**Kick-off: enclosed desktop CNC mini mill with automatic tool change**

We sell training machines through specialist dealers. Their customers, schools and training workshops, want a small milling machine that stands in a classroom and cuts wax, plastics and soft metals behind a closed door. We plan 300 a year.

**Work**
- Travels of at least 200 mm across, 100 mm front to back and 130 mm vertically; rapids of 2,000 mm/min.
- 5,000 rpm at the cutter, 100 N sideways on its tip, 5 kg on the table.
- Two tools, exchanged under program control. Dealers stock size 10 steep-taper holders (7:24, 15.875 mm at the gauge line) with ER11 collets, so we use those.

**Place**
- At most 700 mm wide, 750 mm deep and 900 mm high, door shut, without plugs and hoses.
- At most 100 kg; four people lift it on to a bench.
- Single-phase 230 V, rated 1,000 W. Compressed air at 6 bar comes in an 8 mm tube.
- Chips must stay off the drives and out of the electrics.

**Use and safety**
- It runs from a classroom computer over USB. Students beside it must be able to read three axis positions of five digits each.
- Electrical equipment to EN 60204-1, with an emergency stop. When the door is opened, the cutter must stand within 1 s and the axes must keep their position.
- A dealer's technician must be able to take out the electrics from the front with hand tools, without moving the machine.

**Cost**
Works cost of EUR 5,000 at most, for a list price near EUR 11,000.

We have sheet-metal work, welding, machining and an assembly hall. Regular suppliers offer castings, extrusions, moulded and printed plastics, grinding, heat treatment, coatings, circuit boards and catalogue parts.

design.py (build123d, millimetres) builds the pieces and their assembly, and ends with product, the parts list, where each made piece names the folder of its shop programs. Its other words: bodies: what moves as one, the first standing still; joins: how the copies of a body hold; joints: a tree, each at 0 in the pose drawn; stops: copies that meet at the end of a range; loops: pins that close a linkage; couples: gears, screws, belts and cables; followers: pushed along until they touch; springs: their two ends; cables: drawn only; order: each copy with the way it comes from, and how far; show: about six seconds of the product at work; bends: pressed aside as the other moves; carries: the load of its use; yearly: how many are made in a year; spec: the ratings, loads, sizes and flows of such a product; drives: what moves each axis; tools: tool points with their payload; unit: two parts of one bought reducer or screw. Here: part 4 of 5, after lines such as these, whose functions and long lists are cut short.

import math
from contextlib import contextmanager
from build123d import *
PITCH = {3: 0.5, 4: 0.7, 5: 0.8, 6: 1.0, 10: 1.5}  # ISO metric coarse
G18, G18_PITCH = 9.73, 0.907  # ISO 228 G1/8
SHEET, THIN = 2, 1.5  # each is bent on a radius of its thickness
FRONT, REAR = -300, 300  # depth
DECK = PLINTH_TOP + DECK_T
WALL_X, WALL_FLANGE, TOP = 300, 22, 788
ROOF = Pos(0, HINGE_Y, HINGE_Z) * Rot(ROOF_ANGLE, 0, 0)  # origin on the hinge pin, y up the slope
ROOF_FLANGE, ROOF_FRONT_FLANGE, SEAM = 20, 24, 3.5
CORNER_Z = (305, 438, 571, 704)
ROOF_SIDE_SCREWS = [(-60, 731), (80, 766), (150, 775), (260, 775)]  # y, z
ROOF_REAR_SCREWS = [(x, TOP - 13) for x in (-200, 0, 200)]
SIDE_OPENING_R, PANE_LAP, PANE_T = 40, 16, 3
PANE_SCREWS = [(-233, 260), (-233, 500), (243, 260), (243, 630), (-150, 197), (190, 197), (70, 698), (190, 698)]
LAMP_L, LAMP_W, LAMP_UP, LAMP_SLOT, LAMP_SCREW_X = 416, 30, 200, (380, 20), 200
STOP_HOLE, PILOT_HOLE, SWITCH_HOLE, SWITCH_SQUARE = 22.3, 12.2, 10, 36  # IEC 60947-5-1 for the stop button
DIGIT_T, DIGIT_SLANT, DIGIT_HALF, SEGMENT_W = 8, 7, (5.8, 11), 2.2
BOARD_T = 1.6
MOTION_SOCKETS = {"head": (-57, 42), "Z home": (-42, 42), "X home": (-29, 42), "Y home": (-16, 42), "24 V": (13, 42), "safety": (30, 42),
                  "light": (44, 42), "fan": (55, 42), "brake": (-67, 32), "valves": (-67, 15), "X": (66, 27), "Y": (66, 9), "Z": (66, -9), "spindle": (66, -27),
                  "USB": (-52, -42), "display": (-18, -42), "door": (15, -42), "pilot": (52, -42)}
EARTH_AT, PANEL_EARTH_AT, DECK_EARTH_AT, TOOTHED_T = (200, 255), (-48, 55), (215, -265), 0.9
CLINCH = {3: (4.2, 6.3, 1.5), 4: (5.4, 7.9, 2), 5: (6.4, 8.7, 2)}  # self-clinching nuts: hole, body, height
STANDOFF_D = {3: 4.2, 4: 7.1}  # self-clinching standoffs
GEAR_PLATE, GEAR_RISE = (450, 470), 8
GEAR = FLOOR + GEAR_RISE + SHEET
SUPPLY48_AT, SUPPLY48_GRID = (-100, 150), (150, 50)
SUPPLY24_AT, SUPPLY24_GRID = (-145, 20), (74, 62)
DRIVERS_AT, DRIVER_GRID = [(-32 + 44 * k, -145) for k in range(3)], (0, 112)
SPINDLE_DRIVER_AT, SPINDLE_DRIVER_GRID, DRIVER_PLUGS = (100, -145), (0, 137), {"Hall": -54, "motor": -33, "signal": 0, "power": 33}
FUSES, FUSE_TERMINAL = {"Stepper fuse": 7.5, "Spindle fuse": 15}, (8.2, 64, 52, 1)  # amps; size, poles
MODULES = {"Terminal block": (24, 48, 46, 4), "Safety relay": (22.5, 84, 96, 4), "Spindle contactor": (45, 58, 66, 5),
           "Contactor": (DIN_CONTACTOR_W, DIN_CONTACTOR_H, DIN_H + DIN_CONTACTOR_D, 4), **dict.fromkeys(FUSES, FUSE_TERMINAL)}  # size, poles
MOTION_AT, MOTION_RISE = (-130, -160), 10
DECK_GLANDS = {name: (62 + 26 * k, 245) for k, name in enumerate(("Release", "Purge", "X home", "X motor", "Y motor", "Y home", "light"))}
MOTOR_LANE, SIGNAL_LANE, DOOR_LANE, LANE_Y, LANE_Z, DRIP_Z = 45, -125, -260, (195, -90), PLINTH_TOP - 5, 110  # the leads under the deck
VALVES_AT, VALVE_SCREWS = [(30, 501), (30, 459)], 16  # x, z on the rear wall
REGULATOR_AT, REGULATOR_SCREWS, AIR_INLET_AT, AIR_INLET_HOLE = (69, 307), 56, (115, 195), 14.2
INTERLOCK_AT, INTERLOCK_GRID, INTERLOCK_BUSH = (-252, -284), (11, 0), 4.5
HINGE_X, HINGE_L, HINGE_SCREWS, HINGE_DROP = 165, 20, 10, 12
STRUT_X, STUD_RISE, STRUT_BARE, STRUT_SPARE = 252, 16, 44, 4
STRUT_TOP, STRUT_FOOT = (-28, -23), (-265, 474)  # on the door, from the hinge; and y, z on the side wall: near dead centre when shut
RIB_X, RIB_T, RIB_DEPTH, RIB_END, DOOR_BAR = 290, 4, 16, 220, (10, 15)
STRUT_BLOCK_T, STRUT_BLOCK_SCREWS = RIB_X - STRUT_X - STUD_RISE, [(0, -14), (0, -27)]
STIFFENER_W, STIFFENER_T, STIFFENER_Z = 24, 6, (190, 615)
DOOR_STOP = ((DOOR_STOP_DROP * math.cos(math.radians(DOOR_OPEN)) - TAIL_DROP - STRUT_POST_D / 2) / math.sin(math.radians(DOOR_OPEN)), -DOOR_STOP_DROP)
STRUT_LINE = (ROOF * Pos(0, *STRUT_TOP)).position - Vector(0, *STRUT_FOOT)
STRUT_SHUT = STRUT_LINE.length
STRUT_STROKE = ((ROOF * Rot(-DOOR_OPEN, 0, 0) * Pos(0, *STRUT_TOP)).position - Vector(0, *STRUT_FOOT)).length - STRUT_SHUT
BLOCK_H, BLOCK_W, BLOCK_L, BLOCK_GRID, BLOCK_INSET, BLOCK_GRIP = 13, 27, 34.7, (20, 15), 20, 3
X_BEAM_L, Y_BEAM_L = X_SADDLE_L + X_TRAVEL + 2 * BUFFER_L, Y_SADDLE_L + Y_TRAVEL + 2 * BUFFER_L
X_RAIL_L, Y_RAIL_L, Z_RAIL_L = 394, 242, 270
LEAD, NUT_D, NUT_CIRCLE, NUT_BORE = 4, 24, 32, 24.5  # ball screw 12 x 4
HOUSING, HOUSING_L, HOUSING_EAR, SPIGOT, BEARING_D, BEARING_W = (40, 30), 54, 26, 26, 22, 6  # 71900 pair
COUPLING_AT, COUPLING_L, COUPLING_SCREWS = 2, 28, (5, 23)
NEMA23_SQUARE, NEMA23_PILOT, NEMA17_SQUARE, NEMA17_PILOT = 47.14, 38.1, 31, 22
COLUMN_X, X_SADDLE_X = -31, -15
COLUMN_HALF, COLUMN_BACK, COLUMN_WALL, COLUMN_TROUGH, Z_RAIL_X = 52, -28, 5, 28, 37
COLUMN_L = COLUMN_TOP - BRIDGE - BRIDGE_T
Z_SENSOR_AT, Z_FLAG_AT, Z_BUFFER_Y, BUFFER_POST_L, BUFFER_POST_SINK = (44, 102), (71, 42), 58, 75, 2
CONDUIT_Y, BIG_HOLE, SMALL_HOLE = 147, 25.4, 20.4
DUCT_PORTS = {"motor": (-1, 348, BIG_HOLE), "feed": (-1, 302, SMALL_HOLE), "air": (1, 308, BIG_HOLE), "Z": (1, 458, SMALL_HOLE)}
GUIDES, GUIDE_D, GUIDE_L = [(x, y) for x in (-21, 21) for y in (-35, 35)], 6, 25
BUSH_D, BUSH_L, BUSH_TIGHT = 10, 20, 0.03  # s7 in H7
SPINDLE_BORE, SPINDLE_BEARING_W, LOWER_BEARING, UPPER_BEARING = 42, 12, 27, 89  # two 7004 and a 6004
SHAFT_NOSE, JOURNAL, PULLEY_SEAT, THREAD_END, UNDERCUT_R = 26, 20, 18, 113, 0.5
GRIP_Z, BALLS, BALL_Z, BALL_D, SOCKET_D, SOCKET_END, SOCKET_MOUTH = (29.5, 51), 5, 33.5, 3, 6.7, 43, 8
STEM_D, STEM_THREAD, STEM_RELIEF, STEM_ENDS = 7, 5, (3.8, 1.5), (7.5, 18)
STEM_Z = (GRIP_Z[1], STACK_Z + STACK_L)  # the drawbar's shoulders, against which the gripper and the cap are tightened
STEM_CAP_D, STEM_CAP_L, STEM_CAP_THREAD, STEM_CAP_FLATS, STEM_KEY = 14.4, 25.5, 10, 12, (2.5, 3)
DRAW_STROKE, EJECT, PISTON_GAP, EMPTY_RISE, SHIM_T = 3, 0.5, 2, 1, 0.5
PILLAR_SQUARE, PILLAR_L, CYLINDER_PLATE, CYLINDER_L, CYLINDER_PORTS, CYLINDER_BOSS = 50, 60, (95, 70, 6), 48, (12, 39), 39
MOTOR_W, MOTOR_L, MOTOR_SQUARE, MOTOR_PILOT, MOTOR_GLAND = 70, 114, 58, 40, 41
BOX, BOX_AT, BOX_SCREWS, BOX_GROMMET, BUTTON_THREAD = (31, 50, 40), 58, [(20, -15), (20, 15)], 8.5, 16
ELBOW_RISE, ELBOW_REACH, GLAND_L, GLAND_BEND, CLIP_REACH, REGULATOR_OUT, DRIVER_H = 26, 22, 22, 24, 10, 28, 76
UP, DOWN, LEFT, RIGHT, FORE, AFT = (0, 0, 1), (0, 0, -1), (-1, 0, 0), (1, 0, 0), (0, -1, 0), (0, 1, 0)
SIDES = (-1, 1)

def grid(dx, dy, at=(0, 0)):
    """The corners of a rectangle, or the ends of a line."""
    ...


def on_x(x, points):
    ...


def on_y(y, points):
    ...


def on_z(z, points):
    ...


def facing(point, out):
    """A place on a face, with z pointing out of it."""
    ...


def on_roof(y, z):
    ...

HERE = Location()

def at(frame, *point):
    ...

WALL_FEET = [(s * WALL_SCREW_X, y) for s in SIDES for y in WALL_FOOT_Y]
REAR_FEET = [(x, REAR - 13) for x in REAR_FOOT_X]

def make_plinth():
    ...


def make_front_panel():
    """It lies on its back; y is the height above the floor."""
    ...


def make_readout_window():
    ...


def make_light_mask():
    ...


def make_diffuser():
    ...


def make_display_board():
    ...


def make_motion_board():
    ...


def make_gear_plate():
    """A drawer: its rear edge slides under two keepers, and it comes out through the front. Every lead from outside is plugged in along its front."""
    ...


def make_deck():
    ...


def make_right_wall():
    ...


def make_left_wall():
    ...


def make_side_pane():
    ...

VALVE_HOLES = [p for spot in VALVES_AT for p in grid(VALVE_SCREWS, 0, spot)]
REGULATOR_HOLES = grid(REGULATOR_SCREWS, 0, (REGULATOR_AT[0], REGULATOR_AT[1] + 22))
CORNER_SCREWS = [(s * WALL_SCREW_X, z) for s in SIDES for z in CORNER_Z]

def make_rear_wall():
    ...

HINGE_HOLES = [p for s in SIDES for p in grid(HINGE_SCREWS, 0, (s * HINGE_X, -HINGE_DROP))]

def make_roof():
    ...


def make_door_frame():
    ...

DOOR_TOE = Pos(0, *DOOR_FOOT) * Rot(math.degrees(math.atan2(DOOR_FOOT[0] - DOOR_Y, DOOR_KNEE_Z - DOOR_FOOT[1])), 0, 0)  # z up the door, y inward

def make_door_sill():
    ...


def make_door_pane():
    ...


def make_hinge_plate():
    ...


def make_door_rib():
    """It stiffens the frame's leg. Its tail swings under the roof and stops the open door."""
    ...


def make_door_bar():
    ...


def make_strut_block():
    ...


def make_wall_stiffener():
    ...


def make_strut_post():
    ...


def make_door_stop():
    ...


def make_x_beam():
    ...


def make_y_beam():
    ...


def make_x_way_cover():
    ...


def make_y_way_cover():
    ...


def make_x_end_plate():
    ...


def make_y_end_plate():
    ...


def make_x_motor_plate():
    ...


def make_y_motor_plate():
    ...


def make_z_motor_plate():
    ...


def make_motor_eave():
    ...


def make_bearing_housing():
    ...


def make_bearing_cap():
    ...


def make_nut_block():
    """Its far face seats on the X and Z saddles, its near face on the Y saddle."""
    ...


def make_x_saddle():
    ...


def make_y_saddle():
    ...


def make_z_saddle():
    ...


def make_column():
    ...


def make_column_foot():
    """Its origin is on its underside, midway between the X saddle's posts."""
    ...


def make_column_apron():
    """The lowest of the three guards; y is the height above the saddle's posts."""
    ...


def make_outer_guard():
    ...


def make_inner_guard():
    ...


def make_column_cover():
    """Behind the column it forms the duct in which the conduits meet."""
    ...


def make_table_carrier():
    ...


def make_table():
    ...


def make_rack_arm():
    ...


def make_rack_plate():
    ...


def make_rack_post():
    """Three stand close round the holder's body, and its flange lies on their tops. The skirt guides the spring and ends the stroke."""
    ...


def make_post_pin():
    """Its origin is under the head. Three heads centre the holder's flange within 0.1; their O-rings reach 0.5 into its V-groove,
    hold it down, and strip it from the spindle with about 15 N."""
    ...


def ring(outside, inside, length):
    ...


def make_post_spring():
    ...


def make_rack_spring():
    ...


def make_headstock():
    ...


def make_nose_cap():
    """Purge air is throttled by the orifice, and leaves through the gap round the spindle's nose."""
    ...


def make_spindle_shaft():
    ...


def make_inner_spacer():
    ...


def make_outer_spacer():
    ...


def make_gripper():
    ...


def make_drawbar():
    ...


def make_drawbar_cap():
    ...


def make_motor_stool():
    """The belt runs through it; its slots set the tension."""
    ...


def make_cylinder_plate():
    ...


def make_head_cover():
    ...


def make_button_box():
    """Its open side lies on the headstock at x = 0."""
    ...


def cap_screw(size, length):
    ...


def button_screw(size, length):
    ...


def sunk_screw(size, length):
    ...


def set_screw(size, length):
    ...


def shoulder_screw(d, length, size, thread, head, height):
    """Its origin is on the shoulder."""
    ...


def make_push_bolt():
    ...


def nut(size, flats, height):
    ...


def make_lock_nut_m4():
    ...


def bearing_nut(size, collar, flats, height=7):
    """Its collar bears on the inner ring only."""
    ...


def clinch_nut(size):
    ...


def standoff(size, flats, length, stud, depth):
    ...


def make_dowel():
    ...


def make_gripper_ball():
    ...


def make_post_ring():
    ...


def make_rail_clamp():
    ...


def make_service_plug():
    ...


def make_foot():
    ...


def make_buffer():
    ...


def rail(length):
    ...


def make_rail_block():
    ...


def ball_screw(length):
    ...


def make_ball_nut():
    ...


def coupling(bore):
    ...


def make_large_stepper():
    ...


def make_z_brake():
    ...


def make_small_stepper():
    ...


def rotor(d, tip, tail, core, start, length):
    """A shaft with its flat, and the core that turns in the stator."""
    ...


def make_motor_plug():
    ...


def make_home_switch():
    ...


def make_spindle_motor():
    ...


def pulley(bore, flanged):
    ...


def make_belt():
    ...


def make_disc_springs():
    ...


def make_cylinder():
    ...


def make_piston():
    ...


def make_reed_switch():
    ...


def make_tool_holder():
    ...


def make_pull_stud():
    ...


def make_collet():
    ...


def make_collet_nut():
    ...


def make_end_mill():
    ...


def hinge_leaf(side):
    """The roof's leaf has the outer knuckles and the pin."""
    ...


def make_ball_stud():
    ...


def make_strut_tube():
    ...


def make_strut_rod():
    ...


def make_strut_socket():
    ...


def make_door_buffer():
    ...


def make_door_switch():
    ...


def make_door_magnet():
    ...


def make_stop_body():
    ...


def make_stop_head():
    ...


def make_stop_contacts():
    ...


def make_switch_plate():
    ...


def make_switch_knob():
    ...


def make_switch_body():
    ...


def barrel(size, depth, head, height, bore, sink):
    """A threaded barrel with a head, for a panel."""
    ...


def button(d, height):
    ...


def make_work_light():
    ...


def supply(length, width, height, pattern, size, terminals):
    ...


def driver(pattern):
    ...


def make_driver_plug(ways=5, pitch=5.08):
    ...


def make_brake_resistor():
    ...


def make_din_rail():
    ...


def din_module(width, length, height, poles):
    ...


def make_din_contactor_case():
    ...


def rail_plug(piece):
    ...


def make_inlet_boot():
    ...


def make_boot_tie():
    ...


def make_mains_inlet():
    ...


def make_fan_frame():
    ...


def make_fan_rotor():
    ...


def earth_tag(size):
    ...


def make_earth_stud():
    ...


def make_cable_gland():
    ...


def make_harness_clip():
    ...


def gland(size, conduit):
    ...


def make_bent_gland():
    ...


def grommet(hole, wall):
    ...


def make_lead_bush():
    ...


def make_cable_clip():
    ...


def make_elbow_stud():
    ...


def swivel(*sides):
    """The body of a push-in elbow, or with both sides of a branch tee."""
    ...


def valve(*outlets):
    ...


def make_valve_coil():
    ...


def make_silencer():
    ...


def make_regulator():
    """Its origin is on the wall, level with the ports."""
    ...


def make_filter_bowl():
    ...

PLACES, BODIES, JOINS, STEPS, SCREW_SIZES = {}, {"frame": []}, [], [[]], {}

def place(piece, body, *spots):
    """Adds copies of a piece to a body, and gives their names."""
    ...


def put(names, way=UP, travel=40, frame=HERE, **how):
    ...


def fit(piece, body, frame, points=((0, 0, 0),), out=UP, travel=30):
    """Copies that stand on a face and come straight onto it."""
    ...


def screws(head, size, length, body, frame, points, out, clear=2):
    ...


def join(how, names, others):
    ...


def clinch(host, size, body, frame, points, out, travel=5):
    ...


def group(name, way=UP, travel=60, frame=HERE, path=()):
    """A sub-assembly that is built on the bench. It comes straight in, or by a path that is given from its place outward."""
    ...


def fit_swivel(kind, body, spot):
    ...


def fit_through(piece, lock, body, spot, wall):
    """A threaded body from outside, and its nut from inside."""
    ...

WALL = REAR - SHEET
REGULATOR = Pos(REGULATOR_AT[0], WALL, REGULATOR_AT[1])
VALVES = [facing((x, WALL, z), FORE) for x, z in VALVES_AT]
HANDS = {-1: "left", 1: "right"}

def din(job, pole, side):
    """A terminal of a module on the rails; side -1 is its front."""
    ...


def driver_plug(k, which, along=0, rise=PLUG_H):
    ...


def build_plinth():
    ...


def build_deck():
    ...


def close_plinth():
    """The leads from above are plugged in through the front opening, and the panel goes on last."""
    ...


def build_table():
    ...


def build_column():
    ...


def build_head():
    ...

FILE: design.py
def build_cabinet():
    join("glue", put(place("Door buffer", "frame", HERE)), ["Deck-1"])
    fit("Door switch", "frame", Pos(*INTERLOCK_AT, DECK))
    screws("Button", 3, 25, "frame", HERE, on_z(DECK + 20, grid(*INTERLOCK_GRID, INTERLOCK_AT)), UP)
    with group("rear wall"):
        wall = put(place("Rear wall", "frame", HERE))
        clinch(wall, 4, "frame", HERE, on_y(REAR, CORNER_SCREWS + REGULATOR_HOLES), AFT)
        clinch(wall, 3, "frame", HERE, on_y(REAR, VALVE_HOLES), AFT)
        for job, spot in zip(("Release", "Purge"), VALVES):
            with group(f"{job.lower()} valve", FORE, 30):
                put(place(f"{job} valve", "frame", spot) + place(f"{job} valve coil", "frame", spot))
                fit("Silencer", "frame", spot, [(18, -13.5, 9)], FORE, 10)
            screws("Cap", 3, 20, "frame", spot, on_z(16, grid(VALVE_SCREWS, 0)), UP)
        with group("air service unit", FORE, 30):
            put(place("Regulator", "frame", REGULATOR) + place("Filter bowl", "frame", REGULATOR * Pos(0, -REGULATOR_OUT)))
            for s, kind in zip(SIDES, ("Tee", "Elbow")):
                fit_swivel(kind, "frame", REGULATOR * facing((s * 20, -REGULATOR_OUT, 0), (s, 0, 0)))
        screws("Button", 4, 8, "frame", HERE, on_y(WALL - 2, REGULATOR_HOLES), FORE)
        fit_through("Air inlet", "Nut M14", "frame", facing((AIR_INLET_AT[0], REAR, AIR_INLET_AT[1]), AFT), SHEET)
    screws("Cap", 4, 6, "frame", HERE, on_z(DECK + SHEET, REAR_FEET), UP)
    for s, hand in HANDS.items():
        inward, glass = (-s, 0, 0), s * (WALL_X - SHEET - PANE_T)
        with group(f"{hand} wall", (s, 0, 0), 40):
            wall = put(place(f"{hand.title()} wall", "frame", HERE))
            join("weld", put(place("Wall stiffener", "frame", Pos(s * (WALL_X - SHEET - STIFFENER_T / 2) - STIFFENER_T / 2, 0, 0)), inward, 10), wall)
            put(place("Side pane", "frame", Pos(min(glass, glass + s * PANE_T), 0, 0)), inward, 10)
            screws("Button", 4, 12, "frame", HERE, on_x(s * WALL_X, PANE_SCREWS), (s, 0, 0))
            fit("Washer M4", "frame", HERE, on_x(glass, PANE_SCREWS), inward, 10)
            fit("Lock nut M4", "frame", HERE, on_x(glass - s, PANE_SCREWS), inward, 10)
            fit("Door stop", "frame", HERE, on_x(s * (WALL_X - SHEET), [on_roof(*DOOR_STOP)]), inward)
            screws("Button", 6, 10, "frame", HERE, on_x(s * WALL_X, [on_roof(*DOOR_STOP)]), (s, 0, 0))
    screws("Cap", 4, 6, "frame", HERE, on_z(DECK + SHEET, WALL_FEET), UP)
    corners = on_y(WALL - SHEET, CORNER_SCREWS)
    fit("Washer M4", "frame", HERE, corners[:len(CORNER_Z)], FORE, 8)
    fit("Cable clip", "frame", HERE, corners[len(CORNER_Z):], FORE, 8)
    screws("Button", 4, 8, "frame", HERE, on_y(WALL - SHEET - 1, CORNER_SCREWS), FORE)
    with group("roof and door", FORE, 650):
        roof = put(place("Roof", "frame", HERE))
        clinch(roof, 4, "frame", HERE, on_y(WALL - SHEET, ROOF_REAR_SCREWS), FORE)
        for s in SIDES:
            clinch(roof, 4, "frame", HERE, on_x(s * (WALL_X - 2 * SHEET), ROOF_SIDE_SCREWS), (-s, 0, 0))
        light = ROOF * Pos(0, LAMP_UP)
        fit("Work light", "frame", light)
        screws("Sunk", 3, 8, "frame", light, on_z(3, grid(2 * LAMP_SCREW_X, 0)), UP)
        fit("Nut M3", "frame", light, on_z(-SHEET, grid(2 * LAMP_SCREW_X, 0)), DOWN, 8)
        hinges = [ROOF * Pos(s * HINGE_X, 0, 0) for s in SIDES]
        for spot in hinges:
            put(place("Roof leaf", "frame", spot) + place("Door leaf", "door", spot), FORE, 10, ROOF)
        screws("Button", 3, 5, "frame", ROOF, on_y(SEAM + SHEET, HINGE_HOLES), AFT)
        with group("door", FORE, 50, ROOF):
            door = put(place("Door frame", "door", HERE))
            join("weld", put(place("Door sill", "door", DOOR_TOE), FORE, 10), door)
            bar = put(place("Door bar", "door", ROOF), DOWN, 30, ROOF)
            ribs = [put(place("Door rib", "door", Pos(s * (RIB_X + RIB_T / 2) - RIB_T / 2, 0, 0)), (s, 0, 0), 10)[0] for s in SIDES]
            join("weld", bar + ribs, door)
            join("weld", ribs, bar)
            pane = put(place("Door pane", "door", HERE), (0, 0.48, -0.877), 150)
            join("glue", pane, door)  # an elastic glazing adhesive, drawn without thickness
            join("glue", put(place("Door magnet", "door", DOOR_TOE * Pos(INTERLOCK_AT[0], THIN + PANE_T, 0)), AFT, 10), pane)
            for s in SIDES:
                spot = ROOF * facing((s * (STRUT_X + STUD_RISE), *STRUT_TOP), (-s, 0, 0))
                fit("Strut block", "door", spot)
                screws("Cap", 4, 20, "door", spot, on_z(-6, STRUT_BLOCK_SCREWS), UP, 20)
        fit("Hinge plate", "door", ROOF, [(s * HINGE_X, -SEAM - THIN - DOOR_BAR[0], -HINGE_DROP) for s in SIDES], FORE, 8)
        screws("Button", 3, 16, "door", ROOF, on_y(-SEAM - 2 * THIN - DOOR_BAR[0], HINGE_HOLES), FORE)
        for s, hand in HANDS.items():
            inward, seat_x = (-s, 0, 0), s * (STRUT_X + STUD_RISE)
            line = Plane(at(ROOF, s * STRUT_X, *STRUT_TOP), -STRUT_LINE, inward).location
            upper, lower = ROOF * facing((seat_x, *STRUT_TOP), inward), facing((seat_x, *STRUT_FOOT), inward)
            studs = place("Ball stud", "door", upper) + place("Ball stud", "frame", lower)
            # the studs are really screwed in first, and the gas spring is snapped on with the door open
            put(place("Strut tube", f"{hand} tube", line) + place("Strut rod", f"{hand} rod", line) + place("Strut socket", f"{hand} rod", line) + studs, inward, 20)
            fit("Strut post", "frame", lower, out=DOWN)
    screws("Button", 4, 8, "frame", HERE, on_y(REAR, ROOF_REAR_SCREWS), AFT)
    for s in SIDES:
        screws("Button", 4, 8, "frame", HERE, on_x(s * WALL_X, ROOF_SIDE_SCREWS), (s, 0, 0))
        screws("Button", 6, 16, "frame", HERE, [(s * WALL_X, *STRUT_FOOT)], (s, 0, 0))


build_plinth()
build_deck()
build_table()
build_column()
build_head()
build_cabinet()
close_plinth()


def copies(piece, shape):
    return [spot * shape for spot in PLACES[piece]]


if __name__ == "__main__":
    assembly = Compound(children=[
        *copies("Plinth", make_plinth()),  # Plinth
        *copies("Clinch nut M5", clinch_nut(5)),  # Clinch nut M5
        *copies("Clinch nut M3", clinch_nut(3)),  # Clinch nut M3
        *copies("Plate standoff", ring(STANDOFF_D[4], 4, GEAR_RISE + SHEET)),  # Plate standoff
        *copies("Foot", make_foot()),  # Foot
        *copies("Button screw M5x12", button_screw(5, 12)),  # Button screw M5x12
        *copies("Fan frame", make_fan_frame()),  # Fan frame
        *copies("Fan rotor", make_fan_rotor()),  # Fan rotor
        *copies("Button screw M4x30", button_screw(4, 30)),  # Button screw M4x30
        *copies("Lock nut M4", make_lock_nut_m4()),  # Lock nut M4
        *copies("Earth stud", make_earth_stud()),  # Earth stud
        *copies("Mains inlet", make_mains_inlet()),  # Mains inlet
        *copies("Sunk screw M3x8", sunk_screw(3, 8)),  # Sunk screw M3x8
        *copies("Nut M3", nut(3, 5.5, 2.4)),  # Nut M3
        *copies("Inlet boot", make_inlet_boot()),  # Inlet boot
        *copies("Boot tie", make_boot_tie()),  # Boot tie
        *copies("Toothed washer M4", ring(8, 4.3, TOOTHED_T)),  # Toothed washer M4
        *copies("Earth tag M4", earth_tag(4)),  # Earth tag M4
        *copies("USB socket", barrel(16, 18, 20, 10, 9, 8)),  # USB socket
        *copies("Nut M16", nut(16, 20, 5)),  # Nut M16
        *copies("Plate keeper", shoulder_screw(5.5, 2.5, 4, 6, 8.5, 2.4)),  # Plate keeper
        *copies("Gear plate", make_gear_plate()),  # Gear plate
        *copies("Clinch nut M4", clinch_nut(4)),  # Clinch nut M4
        *copies("Board standoff", ring(STANDOFF_D[3], 3, MOTION_RISE + SHEET)),  # Board standoff
        *copies("Motor supply", supply(240, 115, 41, SUPPLY48_GRID, 4, 9)),  # Motor supply
        *copies("Button screw M4x6", button_screw(4, 6)),  # Button screw M4x6
        *copies("Control supply", supply(99, 82, 30, SUPPLY24_GRID, 3, 5)),  # Control supply
        *copies("Button screw M3x5", button_screw(3, 5)),  # Button screw M3x5
        *copies("Stepper driver", driver(DRIVER_GRID)),  # Stepper driver
        *copies("Spindle driver", driver(SPINDLE_DRIVER_GRID)),  # Spindle driver
        *copies("Cap screw M4x8", cap_screw(4, 8)),  # Cap screw M4x8
        *copies("Stepper driver plug", make_driver_plug()),  # Stepper driver plug
        *copies("Spindle driver plug", make_driver_plug()),  # Spindle driver plug
        *copies("Spindle signal plug", make_driver_plug(6, 3.81)),  # Spindle signal plug
        *copies("Spindle Hall plug", make_driver_plug(5, 2.5)),  # Spindle Hall plug
        *copies("Brake resistor", make_brake_resistor()),  # Brake resistor
        *copies("Cap screw M3x6", cap_screw(3, 6)),  # Cap screw M3x6
        *copies("DIN rail", make_din_rail()),  # DIN rail
        *copies("Safety relay", din_module(*MODULES["Safety relay"])),  # Safety relay
        *copies("Terminal block", din_module(*MODULES["Terminal block"])),  # Terminal block
        *copies("Spindle contactor", din_module(*MODULES["Spindle contactor"])),  # Spindle contactor
        *copies("Contactor", make_din_contactor_case()),  # Contactor
        *copies("Stepper fuse", din_module(*FUSE_TERMINAL)),  # Stepper fuse
        *copies("Spindle fuse", din_module(*FUSE_TERMINAL)),  # Spindle fuse
        *copies("Motion board", make_motion_board()),  # Motion board
        *copies("Button screw M3x6", button_screw(3, 6)),  # Button screw M3x6
        *copies("Deck", make_deck()),  # Deck
        *copies("Dowel", make_dowel()),  # Dowel
        *copies("Cable gland", make_cable_gland()),  # Cable gland
        *copies("Gland nut", nut(12, 17, 5)),  # Gland nut
        *copies("Bent gland", make_bent_gland()),  # Bent gland
        *copies("Nut M20", nut(20, 26, 5)),  # Nut M20
        *copies("Lead bush", make_lead_bush()),  # Lead bush
        *copies("Harness clip", make_harness_clip()),  # Harness clip
        *copies("Y beam", make_y_beam()),  # Y beam
        *copies("Home switch", make_home_switch()),  # Home switch
        *copies("Y rail block", make_rail_block()),  # Y rail block
        *copies("Y rail", rail(Y_RAIL_L)),  # Y rail
        *copies("Rail clamp", make_rail_clamp()),  # Rail clamp
        *copies("Cap screw M3x8", cap_screw(3, 8)),  # Cap screw M3x8
        *copies("Y ball screw", ball_screw(Y_BEAM_L)),  # Y ball screw
        *copies("Y ball nut", make_ball_nut()),  # Y ball nut
        *copies("Nut block", make_nut_block()),  # Nut block
        *copies("Cap screw M4x16", cap_screw(4, 16)),  # Cap screw M4x16
        *copies("Bearing cap", make_bearing_cap()),  # Bearing cap
        *copies("Thrust bearing inner ring", ring(13.8, 10, BEARING_W)),  # Thrust bearing inner ring
        *copies("Thrust bearing outer ring", ring(BEARING_D, 13.9, BEARING_W)),  # Thrust bearing outer ring
        *copies("Screw lock nut", bearing_nut(10, 13.4, 14)),  # Screw lock nut
        *copies("Bearing housing", make_bearing_housing()),  # Bearing housing
        *copies("Button screw M3x8", button_screw(3, 8)),  # Button screw M3x8
        *copies("Floating bearing inner ring", ring(12.5, 8, 7)),  # Floating bearing inner ring
        *copies("Floating bearing outer ring", ring(BEARING_D, 12.6, 7)),  # Floating bearing outer ring
        *copies("Small coupling", coupling(5)),  # Small coupling
        *copies("Y motor plate", make_y_motor_plate()),  # Y motor plate
        *copies("Y motor", make_small_stepper()),  # Y motor
        *copies("Y motor rotor", rotor(5, 24, -39, 24, -7, 25)),  # Y motor rotor
        *copies("Cap screw M3x10", cap_screw(3, 10)),  # Cap screw M3x10
        *copies("Set screw M4x6", set_screw(4, 6)),  # Set screw M4x6
        *copies("Buffer", make_buffer()),  # Buffer
        *copies("Y motor plug", make_motor_plug()),  # Y motor plug
        *copies("Y end plate", make_y_end_plate()),  # Y end plate
        *copies("Y saddle", make_y_saddle()),  # Y saddle
        *copies("Sunk screw M4x16", sunk_screw(4, 16)),  # Sunk screw M4x16
        *copies("Y way cover", make_y_way_cover()),  # Y way cover
        *copies("Sunk screw M3x16", sunk_screw(3, 16)),  # Sunk screw M3x16
        *copies("Button screw M3x10", button_screw(3, 10)),  # Button screw M3x10
        *copies("Service plug", make_service_plug()),  # Service plug
        *copies("X beam", make_x_beam()),  # X beam
        *copies("X rail block", make_rail_block()),  # X rail block
        *copies("X rail", rail(X_RAIL_L)),  # X rail
        *copies("X ball screw", ball_screw(X_BEAM_L)),  # X ball screw
        *copies("X ball nut", make_ball_nut()),  # X ball nut
        *copies("Large coupling", coupling(8)),  # Large coupling
        *copies("X motor plate", make_x_motor_plate()),  # X motor plate
        *copies("X motor", make_large_stepper()),  # X motor
        *copies("X motor rotor", rotor(8, 21, -52, 35, -11, 34)),  # X motor rotor
        *copies("Cap screw M4x12", cap_screw(4, 12)),  # Cap screw M4x12
        *copies("Button screw M5x16", button_screw(5, 16)),  # Button screw M5x16
        *copies("X motor plug", make_motor_plug()),  # X motor plug
        *copies("X end plate", make_x_end_plate()),  # X end plate
        *copies("X saddle", make_x_saddle()),  # X saddle
        *copies("Sunk screw M4x20", sunk_screw(4, 20)),  # Sunk screw M4x20
        *copies("X way cover", make_x_way_cover()),  # X way cover
        *copies("Cap screw M4x6", cap_screw(4, 6)),  # Cap screw M4x6
        *copies("Motor eave", make_motor_eave()),  # Motor eave
        *copies("Cap screw M3x20", cap_screw(3, 20)),  # Cap screw M3x20
        *copies("Cap screw M5x16", cap_screw(5, 16)),  # Cap screw M5x16
        *copies("Cap screw M5x14", cap_screw(5, 14)),  # Cap screw M5x14
        *copies("Rack arm", make_rack_arm()),  # Rack arm
        *copies("Rack spring", make_rack_spring()),  # Rack spring
        *copies("Rack plate", make_rack_plate()),  # Rack plate
        *copies("Rack bush", ring(BUSH_D + BUSH_TIGHT, GUIDE_D + 0.1, BUSH_L)),  # Rack bush
        *copies("Post spring", make_post_spring()),  # Post spring
        *copies("Rack post", make_rack_post()),  # Rack post
        *copies("Post pin", make_post_pin()),  # Post pin
        *copies("Nut M4", nut(4, 7, 3.2)),  # Nut M4
        *copies("Post ring", make_post_ring()),  # Post ring
        *copies("Rack guide", shoulder_screw(GUIDE_D, GUIDE_L, 5, 8, 10, 4.5)),  # Rack guide
        *copies("Table carrier", make_table_carrier()),  # Table carrier
        *copies("Table", make_table()),  # Table
        *copies("Column", make_column()),  # Column
        *copies("Z rail block", make_rail_block()),  # Z rail block
        *copies("Z rail", rail(Z_RAIL_L)),  # Z rail
        *copies("Z ball screw", ball_screw(COLUMN_L)),  # Z ball screw
        *copies("Z ball nut", make_ball_nut()),  # Z ball nut
        *copies("Button screw M4x16", button_screw(4, 16)),  # Button screw M4x16
        *copies("Z motor plate", make_z_motor_plate()),  # Z motor plate
        *copies("Z motor", make_large_stepper()),  # Z motor
        *copies("Z motor rotor", rotor(8, 21, -52, 35, -11, 34)),  # Z motor rotor
        *copies("Z brake", make_z_brake()),  # Z brake
        *copies("Z motor plug", make_motor_plug()),  # Z motor plug
        *copies("Cap screw M6x20", cap_screw(6, 20)),  # Cap screw M6x20
        *copies("Inner guard", make_inner_guard()),  # Inner guard
        *copies("Cap screw M3x4", cap_screw(3, 4)),  # Cap screw M3x4
        *copies("Column foot", make_column_foot()),  # Column foot
        *copies("Column apron", make_column_apron()),  # Column apron
        *copies("Sunk screw M3x10", sunk_screw(3, 10)),  # Sunk screw M3x10
        *copies("Buffer post", standoff(4, 8, BUFFER_POST_L, 8, 8)),  # Buffer post
        *copies("Cap screw M5x20", cap_screw(5, 20)),  # Cap screw M5x20
        *copies("Z saddle", make_z_saddle()),  # Z saddle
        *copies("Outer guard", make_outer_guard()),  # Outer guard
        *copies("Column cover", make_column_cover()),  # Column cover
        *copies("Large gland", gland(25, 25)),  # Large gland
        *copies("Nut M25", nut(25, 32, 5)),  # Nut M25
        *copies("Small gland", gland(20, 19)),  # Small gland
        *copies("Duct grommet", grommet(BIG_HOLE, SHEET)),  # Duct grommet
        *copies("Lead grommet", grommet(BOX_GROMMET, SHEET)),  # Lead grommet
        *copies("Button screw M4x8", button_screw(4, 8)),  # Button screw M4x8
        *copies("Headstock", make_headstock()),  # Headstock
        *copies("Spindle shaft", make_spindle_shaft()),  # Spindle shaft
        *copies("Tool holder", make_tool_holder()),  # Tool holder
        *copies("Collet", make_collet()),  # Collet
        *copies("Collet nut", make_collet_nut()),  # Collet nut
        *copies("End mill", make_end_mill()),  # End mill
        *copies("Pull stud", make_pull_stud()),  # Pull stud
        *copies("Gripper", make_gripper()),  # Gripper
        *copies("Drawbar", make_drawbar()),  # Drawbar
        *copies("Gripper ball", make_gripper_ball()),  # Gripper ball
        *copies("Disc spring stack", make_disc_springs()),  # Disc spring stack
        *copies("Drawbar cap", make_drawbar_cap()),  # Drawbar cap
        *copies("Nose bearing inner ring", ring(27, JOURNAL, SPINDLE_BEARING_W)),  # Nose bearing inner ring
        *copies("Nose bearing outer ring", ring(SPINDLE_BORE, 27.1, SPINDLE_BEARING_W)),  # Nose bearing outer ring
        *copies("Inner spacer", make_inner_spacer()),  # Inner spacer
        *copies("Outer spacer", make_outer_spacer()),  # Outer spacer
        *copies("Top bearing inner ring", ring(27, JOURNAL, SPINDLE_BEARING_W)),  # Top bearing inner ring
        *copies("Top bearing outer ring", ring(SPINDLE_BORE, 27.1, SPINDLE_BEARING_W)),  # Top bearing outer ring
        *copies("Spindle lock nut", bearing_nut(JOURNAL, 26, 27)),  # Spindle lock nut
        *copies("Nose cap", make_nose_cap()),  # Nose cap
        *copies("Spindle pulley", pulley(PULLEY_SEAT, False)),  # Spindle pulley
        *copies("Set screw M4x5", set_screw(4, 5)),  # Set screw M4x5
        *copies("Motor stool", make_motor_stool()),  # Motor stool
        *copies("Washer M5", ring(10, 5.3, 1)),  # Washer M5
        *copies("Spindle motor", make_spindle_motor()),  # Spindle motor
        *copies("Spindle motor rotor", rotor(10, 32, -97, 34, -15, 66)),  # Spindle motor rotor
        *copies("Motor pulley", pulley(10, True)),  # Motor pulley
        *copies("Belt", make_belt()),  # Belt
        *copies("Pillar", standoff(6, 10, PILLAR_L, 10, 12)),  # Pillar
        *copies("Cylinder plate", make_cylinder_plate()),  # Cylinder plate
        *copies("Release cylinder", make_cylinder()),  # Release cylinder
        *copies("Piston", make_piston()),  # Piston
        *copies("Push bolt shim", ring(16, 10.1, SHIM_T)),  # Push bolt shim
        *copies("Push bolt", make_push_bolt()),  # Push bolt
        *copies("Reed switch", make_reed_switch()),  # Reed switch
        *copies("Elbow stud", make_elbow_stud()),  # Elbow stud
        *copies("Elbow", swivel(1)),  # Elbow
        *copies("Cap screw M6x60", cap_screw(6, 60)),  # Cap screw M6x60
        *copies("Cap screw M4x20", cap_screw(4, 20)),  # Cap screw M4x20
        *copies("Head cover", make_head_cover()),  # Head cover
        *copies("Button box", make_button_box()),  # Button box
        *copies("Box grommet", grommet(BOX_GROMMET, 5)),  # Box grommet
        *copies("Release button", barrel(BUTTON_THREAD, 24, 19, 3, 14.1, 5.5)),  # Release button
        *copies("Release button cap", button(14, 6)),  # Release button cap
        *copies("Cap screw M3x25", cap_screw(3, 25)),  # Cap screw M3x25
        *copies("Door buffer", make_door_buffer()),  # Door buffer
        *copies("Door switch", make_door_switch()),  # Door switch
        *copies("Button screw M3x25", button_screw(3, 25)),  # Button screw M3x25
        *copies("Rear wall", make_rear_wall()),  # Rear wall
        *copies("Release valve", valve(-18, 18)),  # Release valve
        *copies("Release valve coil", make_valve_coil()),  # Release valve coil
        *copies("Silencer", make_silencer()),  # Silencer
        *copies("Purge valve", valve(-18)),  # Purge valve
        *copies("Purge valve coil", make_valve_coil()),  # Purge valve coil
        *copies("Regulator", make_regulator()),  # Regulator
        *copies("Filter bowl", make_filter_bowl()),  # Filter bowl
        *copies("Tee stud", make_elbow_stud()),  # Tee stud
        *copies("Tee", swivel(*SIDES)),  # Tee
        *copies("Air inlet", barrel(14, 18, 18, 9, 8.2, 27)),  # Air inlet
        *copies("Nut M14", nut(14, 18, 5)),  # Nut M14
        *copies("Left wall", make_left_wall()),  # Left wall
        *copies("Wall stiffener", make_wall_stiffener()),  # Wall stiffener
        *copies("Side pane", make_side_pane()),  # Side pane
        *copies("Button screw M4x12", button_screw(4, 12)),  # Button screw M4x12
        *copies("Washer M4", ring(12, 4.3, 1)),  # Washer M4
        *copies("Door stop", make_door_stop()),  # Door stop
        *copies("Button screw M6x10", button_screw(6, 10)),  # Button screw M6x10
        *copies("Right wall", make_right_wall()),  # Right wall
        *copies("Cable clip", make_cable_clip()),  # Cable clip
        *copies("Roof", make_roof()),  # Roof
        *copies("Work light", make_work_light()),  # Work light
        *copies("Roof leaf", hinge_leaf(1)),  # Roof leaf
        *copies("Door leaf", hinge_leaf(-1)),  # Door leaf
        *copies("Door frame", make_door_frame()),  # Door frame
        *copies("Door sill", make_door_sill()),  # Door sill
        *copies("Door bar", make_door_bar()),  # Door bar
        *copies("Door rib", make_door_rib()),  # Door rib
        *copies("Door pane", make_door_pane()),  # Door pane
        *copies("Door magnet", make_door_magnet()),  # Door magnet
        *copies("Strut block", make_strut_block()),  # Strut block
        *copies("Hinge plate", make_hinge_plate()),  # Hinge plate
        *copies("Button screw M3x16", button_screw(3, 16)),  # Button screw M3x16
        *copies("Ball stud", make_ball_stud()),  # Ball stud
        *copies("Strut tube", make_strut_tube()),  # Strut tube
        *copies("Strut rod", make_strut_rod()),  # Strut rod
        *copies("Strut socket", make_strut_socket()),  # Strut socket
        *copies("Strut post", make_strut_post()),  # Strut post
        *copies("Button screw M6x16", button_screw(6, 16)),  # Button screw M6x16
        *copies("Safety relay plug", rail_plug("Safety relay")),  # Safety relay plug
        *copies("Terminal block plug", rail_plug("Terminal block")),  # Terminal block plug
        *copies("Front panel", make_front_panel()),  # Front panel
        *copies("Clinch standoff", ring(STANDOFF_D[3], 3, DIGIT_T)),  # Clinch standoff
        *copies("Display board", make_display_board()),  # Display board
        *copies("Light mask", make_light_mask()),  # Light mask
        *copies("Diffuser", make_diffuser()),  # Diffuser
        *copies("Readout window", make_readout_window()),  # Readout window
        *copies("Stop legend", ring(53, STOP_HOLE, 1)),  # Stop legend
        *copies("Stop button", make_stop_body()),  # Stop button
        *copies("Stop head", make_stop_head()),  # Stop head
        *copies("Nut M22", nut(22, 28, 5)),  # Nut M22
        *copies("Stop contacts", make_stop_contacts()),  # Stop contacts
        *copies("Pilot lamp", barrel(12, 20, 15, 3, 8, 3)),  # Pilot lamp
        *copies("Pilot lens", button(8, 5)),  # Pilot lens
        *copies("Nut M12", nut(12, 15, 5)),  # Nut M12

        *copies("Switch plate", make_switch_plate()),  # Switch plate
        *copies("Switch knob", make_switch_knob()),  # Switch knob
        *copies("Main switch", make_switch_body()),  # Main switch
        *copies("Cap screw M4x10", cap_screw(4, 10)),  # Cap screw M4x10
    ])


# ---------------------------------------------------------------- the product
def made(name, material, finish, **more):
    return name, {"folder": name.lower().replace(" ", "_"), "material": material, "finish": finish, **more}


def bought(name, what, material, finish, grams, *threads):
    return name, {"bought": what, "material": material, "finish": finish, "grams": grams, "threads": [t for each in threads for t in each]}


def female(points, out, d, depth, pitch=0, male=False):
    return [{"male": male, "d": d, "pitch": pitch or PITCH[d], "from": p, "to": [a - b * depth for a, b in zip(p, out)]} for p in points]


def inside(d, top, depth, pitch=0):
    return female([(0, 0, top)], UP, d, depth, pitch)


def outside(d, top, length, pitch=0):
    return female([(0, 0, top)], UP, d, length, pitch, True)


STEEL, ALLOY, STAINLESS, ALUMINIUM, EXTRUDED = "steel DC01", "alloy steel 42CrMo4", "stainless steel 304", "aluminium 6061-T6", "aluminium 6063-T6"
CASE_STEEL = "case-hardening steel 16MnCr5"
RED, SILVER, BLACK = "#b00c28 paint", "aluminium", "black plastic"
GUIDE = {axis: f"profile rail and carriage miniature 12, standard, {length} long, 2.84 kN" for axis, length in zip("XYZ", (X_RAIL_L, Y_RAIL_L, Z_RAIL_L))}
SCREW_L = dict(zip("XYZ", (X_BEAM_L, Y_BEAM_L, COLUMN_L)))
BALL_SCREW = {axis: f"ball screw and nut 12 x 4, thread {length - HOUSING_L} long, 8.8 kN" for axis, length in SCREW_L.items()}
STEPPER = {"X": "NEMA stepper motor 23, 56 x 56, D shaft 8, 1.2 N m, 2.8 A", "Y": "NEMA stepper motor 17, 42 x 40, D shaft 5, 0.42 N m, 1.7 A",
           "Z": "NEMA stepper motor 23, 56 x 56, D shaft 8, 1.2 N m, 2.8 A, with spring-applied brake 1 N m, 24 V"}
BRUSHLESS = "brushless DC motor 70 frame, 48 V 400 W, 0.76 N m, 5000 rpm, Hall sensors"
AIR_CYLINDER = "compact air cylinder 50 x 5, inside thread M10, with two reed switches"
GAS_SPRING = f"gas spring 6/15, stroke 60, length {STRUT_SHUT + STRUT_STROKE + STRUT_SPARE:.0f}, 150 N, ball sockets"
STOP_BUTTON, MAIN_SWITCH = "emergency stop switch, 22 mm, knurled twist head 40, 2 NC, 3 A", "main switch 20 A 400 V, 2-pole, 90 degree throw, plate 48 x 48"
STEPPER_DRIVER = "microstepping driver 24-80 V, 4.2 A peak, optocoupled inputs, ready contact"
SPINDLE_DRIVER = "brushless motor driver 48 V, 15 A peak, with inrush limiter, brake chopper, standstill contact and keep-alive logic input"
SAFETY_RELAY, TERMINALS = "safety relay, two channels, two safety contacts, plug-in terminals, 24 V", "rail terminal block with plug, 4 ways, 24 A"
HINGE, FAN, PILOT_LAMP = "butt hinge 20 x 34 x 3, leaves tapped M3", "axial fan 80 x 80 x 25, brushless motor 24 V 2.4 W", "signal lamp 12 mm, green LED, 24 V"
PUSH_BUTTON, ELBOW = "momentary push switch M16, plastic, 24 V 3 A", "push-in elbow G1/8, long, 8 mm tube, 10 bar"
TEE, AIR_UNIT = "push-in branch tee G1/8, long, 8 mm tube, 10 bar", "filter regulator G1/8 with wall bracket, set to 6 bar"
VALVE = {job: f"pneumatic solenoid valve {ways}, spring return, push-in ports 8, 24 V DC 3 W" for job, ways in (("Release", "5/2, common exhaust"), ("Purge", "3/2, normally shut"))}
BEARINGS = {"Thrust bearing": ("angular contact ball bearing 71900, 10 x 22 x 6, sealed", 3, 6), "Nose bearing": ("angular contact ball bearing 7004 P4, 20 x 42 x 12, sealed", 22, 44)}

PIECES = dict([
    *[made(name, STEEL, RED) for name in ("Plinth", "Front panel", "Left wall", "Right wall", "Rear wall", "Roof", "Column cover", "Head cover")],
    made("Wall stiffener", "mild steel S235", RED),
    *[made(name, STEEL, "black paint") for name in ("Door frame", "Door sill")],
    *[made(name, "structural steel S355", "black paint") for name in ("Door rib", "Door bar")],
    *[made(name, "PC", "clear") for name in ("Door pane", "Side pane")],
    made("Deck", "mild steel S235", "nickel"),
    made("Gear plate", "aluminium 5052-H32", SILVER),
    *[made(name, STAINLESS, "stainless steel") for name in ("Readout window", "Hinge plate", "Outer guard", "Inner guard", "Bearing cap")],
    *[made(name, EXTRUDED, SILVER) for name in ("X beam", "Y beam", "X way cover", "Y way cover", "Column")],
    *[made(name, ALUMINIUM, SILVER) for name in (
        "X end plate", "Y end plate", "X motor plate", "Y motor plate", "Z motor plate", "Motor eave", "Bearing housing", "Nut block", "X saddle", "Y saddle",
        "Z saddle", "Column foot", "Column apron", "Table carrier", "Rack arm", "Rack plate", "Headstock", "Nose cap", "Motor stool", "Cylinder plate", "Button box",
        "Strut block")],
    made("Table", "steel C45", "blackened steel"),
    *[made(name, "free-cutting steel 11SMnPb30", "blackened steel") for name in ("Rack post", "Strut post", "Door stop")],
    made("Post pin", "free-cutting steel 11SMnPb30", "blackened steel"),
    made("Post spring", STAINLESS, "stainless steel"),
    made("Rack spring", STAINLESS, "stainless steel"),
    made("Spindle shaft", CASE_STEEL, "ground steel"),
    made("Inner spacer", "steel C45", "ground steel"),
    made("Outer spacer", "steel C45", "ground steel"),
    made("Gripper", ALLOY, "ground steel", threads=inside(STEM_THREAD, GRIP_Z[1], GRIP_Z[1] - SOCKET_END)),
    made("Drawbar", ALLOY, "ground steel", threads=outside(STEM_THREAD, STEM_Z[0] - STEM_RELIEF[1], STEM_ENDS[0] - STEM_RELIEF[1])
         + outside(STEM_THREAD, STEM_Z[1] + STEM_ENDS[1], STEM_ENDS[1] - STEM_RELIEF[1])),
    made("Drawbar cap", ALLOY, "blackened steel", threads=inside(STEM_THREAD, STEM_CAP_THREAD, STEM_CAP_THREAD)),
    made("Light mask", "resin", BLACK),
    made("Diffuser", "PC", "#2fd06a plastic"),
    made("Display board", "FR4", "green plastic"),
    made("Motion board", "FR4", "green plastic"),
    *[(name, {"bought": size, "finish": "blackened steel"}) for name, size in SCREW_SIZES.items()],
    *[(name, {"bought": size}) for name, size in (
        ("Dowel", "ISO2338 4x10"), *[(f"Clinch nut M{d}", f"CLINCH M{d}") for d in CLINCH], ("Nut M3", "ISO4032 M3"), ("Nut M4", "ISO4032 M4"),
        ("Lock nut M4", "ISO10511 M4"), ("Earth stud", "STUD M4x12"),
        ("Clinch standoff", "STANDOFF M3x8"), ("Board standoff", "STANDOFF M3x12"), ("Plate standoff", "STANDOFF M4x10"),
        ("Gripper ball", "BALL 3"), ("Post ring", "ORING 6x2"), ("Push bolt", "ISO4017 M10x12"),
        ("Washer M5", "ISO7089 M5"), ("Floating bearing inner ring", "BEARING 608"), ("Floating bearing outer ring", "BEARING 608"),
        ("Top bearing inner ring", "BEARING 6004"), ("Top bearing outer ring", "BEARING 6004"))],
    *[bought(f"{kind} {side} ring", what, "bearing steel", "ground steel", grams) for kind, (what, *both) in BEARINGS.items() for side, grams in zip(("inner", "outer"), both)],
    *[bought(f"Nut M{d}", f"lock nut M{d} x {pitch}", "PA6", BLACK, d // 6, inside(d, 5, 5, pitch)) for d, pitch in ((12, 1), (14, 1), (16, 1), (20, 1.5), (22, 1.5), (25, 1.5))],
    bought("Washer M4", "large washer M4, 12 x 1", "steel", "blackened steel", 0.8),
    bought("Screw lock nut", "bearing lock nut M10 x 1, self-locking", "steel", "blackened steel", 5, inside(10, 7, 7, 1)),
    bought("Spindle lock nut", "bearing lock nut M20 x 1, self-locking", "steel", "blackened steel", 17, inside(20, 7, 7, 1)),
    bought("Rack guide", "shoulder screw 6 x 25, M5", "steel", "bright steel", 9, outside(5, 0, 8)),
    bought("Rail clamp", "eccentric clamping screw M3 x 5", "steel", "blackened steel", 0.7, outside(3, 0, 5)),
    bought("Push bolt shim", "shim washer DIN 988, 10 x 16 x 0.5", "steel", "bright steel", 0.5),
    bought("Service plug", "rubber blanking plug for a 25 hole", "rubber NBR", "#c4c6c8 plastic", 1.5),
    bought("Rack bush", "sintered bronze bush 6 x 10 x 20", "sintered bronze", "brass", 7),
    bought("Plate keeper", "low-head shoulder screw 5.5 x 2.5, M4", "steel", "zinc steel", 2, outside(4, 0, 6)),
    bought("Buffer post", "hexagon standoff M4 x 75, male-female", "steel", "zinc steel", 30, outside(4, 0, 8), inside(4, BUFFER_POST_L, 8)),
    bought("Pillar", "hexagon standoff M6 x 60, male-female", "steel", "zinc steel", 40, outside(6, 0, 10), inside(6, PILLAR_L, 12)),
    bought("Foot", "rubber foot 34 x 24 with steel washer", "rubber", "black rubber", 22),
    bought("Buffer", "rubber buffer 10 x 10, stud M4", "rubber", "black rubber", 2, outside(4, 0, 5)),
    *[bought(f"{axis} rail", GUIDE[axis], "bearing steel", "ground steel", round(0.65 * length)) for axis, length in zip("XYZ", (X_RAIL_L, Y_RAIL_L, Z_RAIL_L))],
    *[bought(f"{axis} rail block", GUIDE[axis], "bearing steel", "ground steel", 34, female(on_y(BLOCK_H, grid(*BLOCK_GRID)), AFT, 3, 3.5)) for axis in "XYZ"],
    *[bought(f"{axis} ball screw", BALL_SCREW[axis], "bearing steel", "bright steel", round(0.8 * length), outside(12, length, length - HOUSING_L, LEAD), outside(10, 44, 12, 1))
      for axis, length in SCREW_L.items()],
    *[bought(f"{axis} ball nut", BALL_SCREW[axis], "bearing steel", "grey steel", 137, inside(12, 30, 40, LEAD)) for axis in "XYZ"],
    bought("Large coupling", "slit shaft coupling 20 x 28, bores 8 and 8, 2 N m", "aluminium", SILVER, 18, female([(0, 10, z) for z in COUPLING_SCREWS], AFT, 4, 6.5)),
    bought("Small coupling", "slit shaft coupling 20 x 28, bores 5 and 8, 2 N m", "aluminium", SILVER, 19, female([(0, 10, z) for z in COUPLING_SCREWS], AFT, 4, 8)),
    *[bought(f"{axis} motor", STEPPER[axis], "steel", "black paint", 450) for axis in "XZ"],
    *[bought(f"{axis} motor rotor", STEPPER[axis], "steel", "bright steel", grams) for axis, grams in zip("XYZ", (250, 85, 250))],
    *[bought(f"{axis} motor plug", STEPPER[axis], "PA6", BLACK, 2) for axis in "XYZ"],
    bought("Y motor", STEPPER["Y"], "steel", SILVER, 200, female(on_z(0, grid(NEMA17_SQUARE, NEMA17_SQUARE)), UP, 3, 4.5)),
    bought("Z brake", STEPPER["Z"], "steel", "black paint", 350),
    bought("Home switch", "inductive proximity switch, flat, 4 mm, 24 V, normally closed", "PBT-GF30", "#1e8fd5 plastic", 8),
    bought("Spindle motor", BRUSHLESS, "steel", "#b4b6b8 paint", 1150, female([(-MOTOR_W / 2, 0, -MOTOR_GLAND)], LEFT, 25, 12, 1.5)),
    bought("Spindle motor rotor", BRUSHLESS, "steel", "bright steel", 480),
    bought("Spindle pulley", "timing pulley HTD 3M, 36 teeth, 9 mm belt, no flanges, bore 18", "aluminium", SILVER, 25, female([(14, 0, 3.75)], RIGHT, 4, 5.5)),
    bought("Motor pulley", "timing pulley HTD 3M, 36 teeth, 9 mm belt, bore 10", "aluminium", SILVER, 38, female([(14, 0, 3.75)], RIGHT, 4, 9.5)),
    bought("Belt", "timing belt round-tooth 3 mm, 9 wide, endless, 276 long, 92 teeth", "rubber", "black rubber", 7),
    bought("Disc spring stack", "80 disc springs DIN 2093 A, 14 x 7.2 x 0.8, in series, free length 88", "spring steel", "blackened steel", 57),
    bought("Release cylinder", AIR_CYLINDER, "aluminium", SILVER, 310, female([(CYLINDER_BOSS, 0, z) for z in CYLINDER_PORTS], RIGHT, G18, 8, G18_PITCH)),
    bought("Piston", AIR_CYLINDER, "aluminium", "bright steel", 170, inside(10, 7, 15)),
    bought("Reed switch", AIR_CYLINDER, "PA6", BLACK, 1),
    bought("Tool holder", "ER11 collet chuck on steep taper 10", "steel", "ground steel", 75, inside(5, 24, 11), outside(14, -22, 12, 0.75)),
    bought("Pull stud", "hardened pull stud M5, 60 degrees, for steep taper 10", "steel", "ground steel", 5, outside(5, 24, 9)),
    bought("Collet", "slit clamping collet ER11, 6 mm", "spring steel", "ground steel", 5),
    bought("Collet nut", "clamping nut ER11, M14 x 0.75", "steel", "ground steel", 16, inside(14, -23, 13, 0.75)),
    bought("End mill", "two-flute end mill 6, high-speed steel", "steel", "bright steel", 9),
    *[bought(f"{name} leaf", HINGE, "steel", "blackened steel", 6, female(on_y(y, grid(HINGE_SCREWS, 0, (0, -HINGE_DROP))), AFT, 3, 3)) for name, y in (("Roof", SEAM), ("Door", -0.5))],
    bought("Strut tube", GAS_SPRING, "mild steel S235", "black paint", 85),
    bought("Strut rod", GAS_SPRING, "steel", "chrome", 32),
    bought("Strut socket", GAS_SPRING, "steel", "black paint", 8),
    bought("Ball stud", GAS_SPRING, "steel", "blackened steel", 8, outside(6, 0, 10)),
    bought("Door buffer", "self-adhesive EPDM buffer strip 10 x 9, 470 long", "rubber EPDM", "black rubber", 45),
    bought("Door switch", "coded magnetic safety switch, 2 contacts, 24 V", "PA6-GF30", "#e8820f plastic", 12),
    bought("Door magnet", "coded magnet for a safety switch", "PA6-GF30", BLACK, 3),
    bought("Stop button", STOP_BUTTON, "PA6", BLACK, 14, outside(22, 1, 12, 1.5)),
    bought("Stop head", STOP_BUTTON, "PA6", "#e03a3a plastic", 14),
    bought("Stop contacts", STOP_BUTTON, "PA6", BLACK, 26),
    bought("Stop legend", "legend disc for a 22 mm stop button", "PC", "#f5c518 plastic", 2),
    bought("Main switch", MAIN_SWITCH, "PA6", BLACK, 60),
    bought("Switch plate", MAIN_SWITCH, "PA6", "#f5c518 plastic", 12, female(on_z(0, grid(SWITCH_SQUARE, SWITCH_SQUARE)), DOWN, 4, 4.8)),
    bought("Switch knob", MAIN_SWITCH, "PA6", "#e03a2a plastic", 8),
    bought("Pilot lamp", PILOT_LAMP, "PA6", BLACK, 4, outside(12, 0, 20, 1)),
    bought("Pilot lens", PILOT_LAMP, "PC", "#0c8a50 plastic", 0.3),
    bought("Release button", PUSH_BUTTON, "PA6", BLACK, 8, outside(BUTTON_THREAD, 0, 24, 1)),
    bought("Release button cap", PUSH_BUTTON, "PA6", "#f04030 plastic", 1),
    bought("USB socket", "USB-C panel socket, M16", "PA6", BLACK, 9, outside(16, 0, 18, 1)),
    bought("Work light", "recessed LED work light 24 V 8 W", "aluminium", "white plastic", 150),
    bought("Motor supply", "enclosed power supply 48 V 1000 W, 21 A, power-factor corrected, 240 x 115 x 41", "aluminium", SILVER, 1740,
           female(on_z(0, grid(*SUPPLY48_GRID)), DOWN, 4, 5)),
    bought("Control supply", "enclosed power supply 24 V 50 W, 2.2 A, 99 x 82 x 30", "aluminium", SILVER, 230, female(on_z(0, grid(*SUPPLY24_GRID)), DOWN, 3, 5)),
    bought("Stepper driver", STEPPER_DRIVER, "aluminium", "black paint", 260),
    bought("Spindle driver", SPINDLE_DRIVER, "aluminium", "black paint", 380),
    bought("Stepper driver plug", STEPPER_DRIVER, "PA6", "#3f9d55 plastic", 8),
    *[bought(f"Spindle {job} plug", SPINDLE_DRIVER, "PA6", "#3f9d55 plastic", grams) for job, grams in (("driver", 8), ("signal", 5), ("Hall", 3))],
    bought("Brake resistor", "wirewound resistor 3.3 ohm 50 W, aluminium housed", "aluminium", "brass", 30),
    bought("DIN rail", "top-hat rail 35 x 7.5, 100 long", "steel", "zinc steel", 35),
    bought("Contactor", "contactor 3-pole 9 A, coil 24 V DC", "PA6", "#555a60 plastic", 200),
    bought("Spindle contactor", "contactor 2 NO + 2 NC, 20 A, coil 24 V DC", "PA6", "#555a60 plastic", 220),
    *[bought(piece, f"rail fuse terminal 6 mm2 with blade fuse {amps} A, 58 V DC", "PA6", BLACK, 25) for piece, amps in FUSES.items()],
    bought("Safety relay", SAFETY_RELAY, "PA6", "#f5c518 plastic", 155),
    bought("Safety relay plug", SAFETY_RELAY, "PA6", BLACK, 5),
    bought("Terminal block", TERMINALS, "PA6", "#9a9a9a plastic", 40),
    bought("Terminal block plug", TERMINALS, "PA6", "#9a9a9a plastic", 8),
    bought("Mains inlet", "IEC appliance inlet C14 with mains filter, 10 A, with fuse T6.3A, screwed, 6.3 mm tabs", "PA6", BLACK, 55),
    bought("Inlet boot", "insulating boot for an appliance inlet", "rubber", "black rubber", 9),
    bought("Boot tie", "cable tie 2.5 x 200, which clamps the boot", "PA6", BLACK, 0.5),
    bought("Lead bush", "insulating shoulder bush 4.5 x 3.2 x 5", "PA6", BLACK, 0.3),
    bought("Fan frame", FAN, "PBT-GF30", BLACK, 55),
    bought("Fan rotor", FAN, "PBT-GF30", BLACK, 28),
    bought("Earth tag M4", "ring terminal M4, 1.5 mm2", "copper", "tin", 2),
    bought("Toothed washer M4", "serrated lock washer M4, DIN 6798 A", "spring steel", "zinc steel", 0.2),
    bought("Large gland", "conduit fitting M25 for corrugated conduit 25", "PA6", BLACK, 10, outside(25, 0, 10, 1.5)),
    bought("Small gland", "conduit fitting M20 for corrugated conduit 19", "PA6", BLACK, 7, outside(20, 0, 10, 1.5)),
    bought("Bent gland", "swept 90 degree conduit fitting M20 for corrugated conduit 19, sealed, IP66", "PA6", BLACK, 12, outside(20, 0, 10, 1.5)),
    bought("Cable gland", "cable gland M12 x 1.5, long thread, 3.5-7 mm, IP68", "PA6", BLACK, 4, outside(12, 0, 13, 1.5)),
    bought("Gland nut", "lock nut M12 x 1.5", "PA6", BLACK, 1, inside(12, 5, 5, 1.5)),
    bought("Harness clip", "self-adhesive flat cable clamp 47 x 8", "PA6", BLACK, 2),
    bought("Duct grommet", "rubber grommet 25 x 21 x 2", "rubber", "black rubber", 2),
    bought("Box grommet", "rubber grommet 8.5 x 4.5 x 5", "rubber", "black rubber", 0.5),
    bought("Lead grommet", "rubber grommet 8.5 x 4.5 x 2", "rubber", "black rubber", 0.4),
    bought("Cable clip", "P-clip 7 x 12", "stainless steel", "stainless steel", 3),
    *[bought(f"{kind} stud", what, "brass", "nickel", 11, outside(G18, 0, 6, G18_PITCH)) for kind, what in (("Elbow", ELBOW), ("Tee", TEE))],
    bought("Elbow", ELBOW, "PBT-GF30", BLACK, 5),
    bought("Tee", TEE, "PBT-GF30", BLACK, 8),
    *[bought(f"{job} valve", what, "aluminium", "#3a3a3c paint", 70, female([(18, -13.5, 9)], FORE, G18, 8, G18_PITCH)) for job, what in VALVE.items()],
    *[bought(f"{job} valve coil", what, "PA6", BLACK, 60) for job, what in VALVE.items()],
    bought("Silencer", "sintered silencer G1/8", "brass", "brass", 8, outside(G18, 0, 6, G18_PITCH)),
    bought("Regulator", AIR_UNIT, "aluminium", "#2a2a2c paint", 190, *[female([(s * 20, -REGULATOR_OUT, 0)], (s, 0, 0), G18, 8, G18_PITCH) for s in SIDES],
           female([(0, -REGULATOR_OUT, -24)], DOWN, 32, 8, 1.5)),
    bought("Filter bowl", AIR_UNIT, "PC", "clear", 14, outside(32, -16, 8, 1.5)),
    bought("Air inlet", "push-in bulkhead union M14, 8 mm tube", "brass", "nickel", 20, outside(14, 0, 18, 1)),
])


def on(body, *points):
    return [(body, Vector(p)) for p in points]


def laid(d, *corners):
    """A fixed lead in straight runs, with bends of a good three diameters' radius."""
    points, r = [Vector(p) for p in corners], 3.2 * d
    ways = [(b - a).normalized() for a, b in zip(points, points[1:])]
    stations = [(points[0], ways[0])]
    for p, u, v in zip(points[1:], ways, ways[1:]):
        half = math.radians(u.get_angle(v)) / 2
        middle = p + (v - u).normalized() * r * (1 / math.cos(half) - 1)
        stations += [(p - u * r * math.tan(half), u), *[(middle, u + v)] * (half > 0.4), (p + v * r * math.tan(half), v)]
    return [("frame", *station) for station in (*stations, (points[-1], ways[-1]))]


def cable(d, colour, *runs):
    """Where a point has no direction of its own, the cable runs smoothly from the one before to the next."""
    stations = [station for run in runs for station in run]
    ways = [(b[1] - a[1]).normalized() for a, b in zip(stations, stations[1:])]
    return {"d": d, "finish": f"{colour} plastic", "through": [[body, tuple(p), tuple((way[0] if way else a + b).normalized())]
                                                               for (body, p, *way), a, b in zip(stations, ways[:1] + ways, ways + ways[-1:])]}


def lead(d, colour, *corners):
    return cable(d, colour, laid(d, *corners))


def drop(terminal, height):
    return (*terminal[:2], height), terminal


def jumper(d, colour, start, end, height, *via):
    """A lead from one of the drawer's terminals to another, low enough to pass through the plinth's opening."""
    return lead(d, colour, *drop(start, height)[::-1], *on_z(height, via), *drop(end, height))


def supply48(k):
    return SUPPLY48_AT[0] + 112, SUPPLY48_AT[1] + 9.5 * (4 - k), GEAR + 18  # L, N, PE, three of 0 V, three of 48 V


def supply24(k):
    return SUPPLY24_AT[0] + 41.5, SUPPLY24_AT[1] + 9.5 * (2 - k), GEAR + 18  # L, N, PE, 0 V, 24 V


def in_line(job, y):
    return din(job, 0, 1)[0], y


def socket(name):
    x, y = MOTION_SOCKETS[name]
    return MOTION_AT[0] + x, MOTION_AT[1] + y, GEAR + MOTION_RISE + BOARD_T


def port(name, out, y=0, z=0):
    """On the axis of one of the column's conduit fittings."""
    side, height, _ = DUCT_PORTS[name]
    return COLUMN_X + side * (COLUMN_HALF + SHEET + out), CONDUIT_Y + y, height + z


LANES = {name: (MOTOR_LANE + 8 * k - 12, driver_plug(k, "motor")) for k, name in enumerate(("X motor", "Y motor", "Z motor", "spindle"))}
LANES["Hall"] = (MOTOR_LANE + 20, driver_plug(3, "Hall"))
LANES |= {name: (SIGNAL_LANE + x, socket("valves" if name in VALVE else name))
          for name, x in (("Release", -20), ("Purge", -15.5), ("brake", -11), ("head", -6.5), ("Z home", -2), ("X home", 2.5), ("Y home", 7), ("light", 13.5), ("fan", 20))}


def harness(name):
    """Forward in the clips under the deck, and down to its plug at the drawer's front."""
    x, plug = LANES[name]
    return [*[(x, y, LANE_Z) for y in LANE_Y], *drop(plug, LANE_Z)]


def through_deck(name, height):
    """Down through its gland, and round a drip loop behind the drawer."""
    return [(*DECK_GLANDS[name], height), (*DECK_GLANDS[name], DRIP_Z), *harness(name)]


def off_tag(spot, reach):
    return [at(spot, x, 0, TOOTHED_T + 3) for x in (16, reach)]
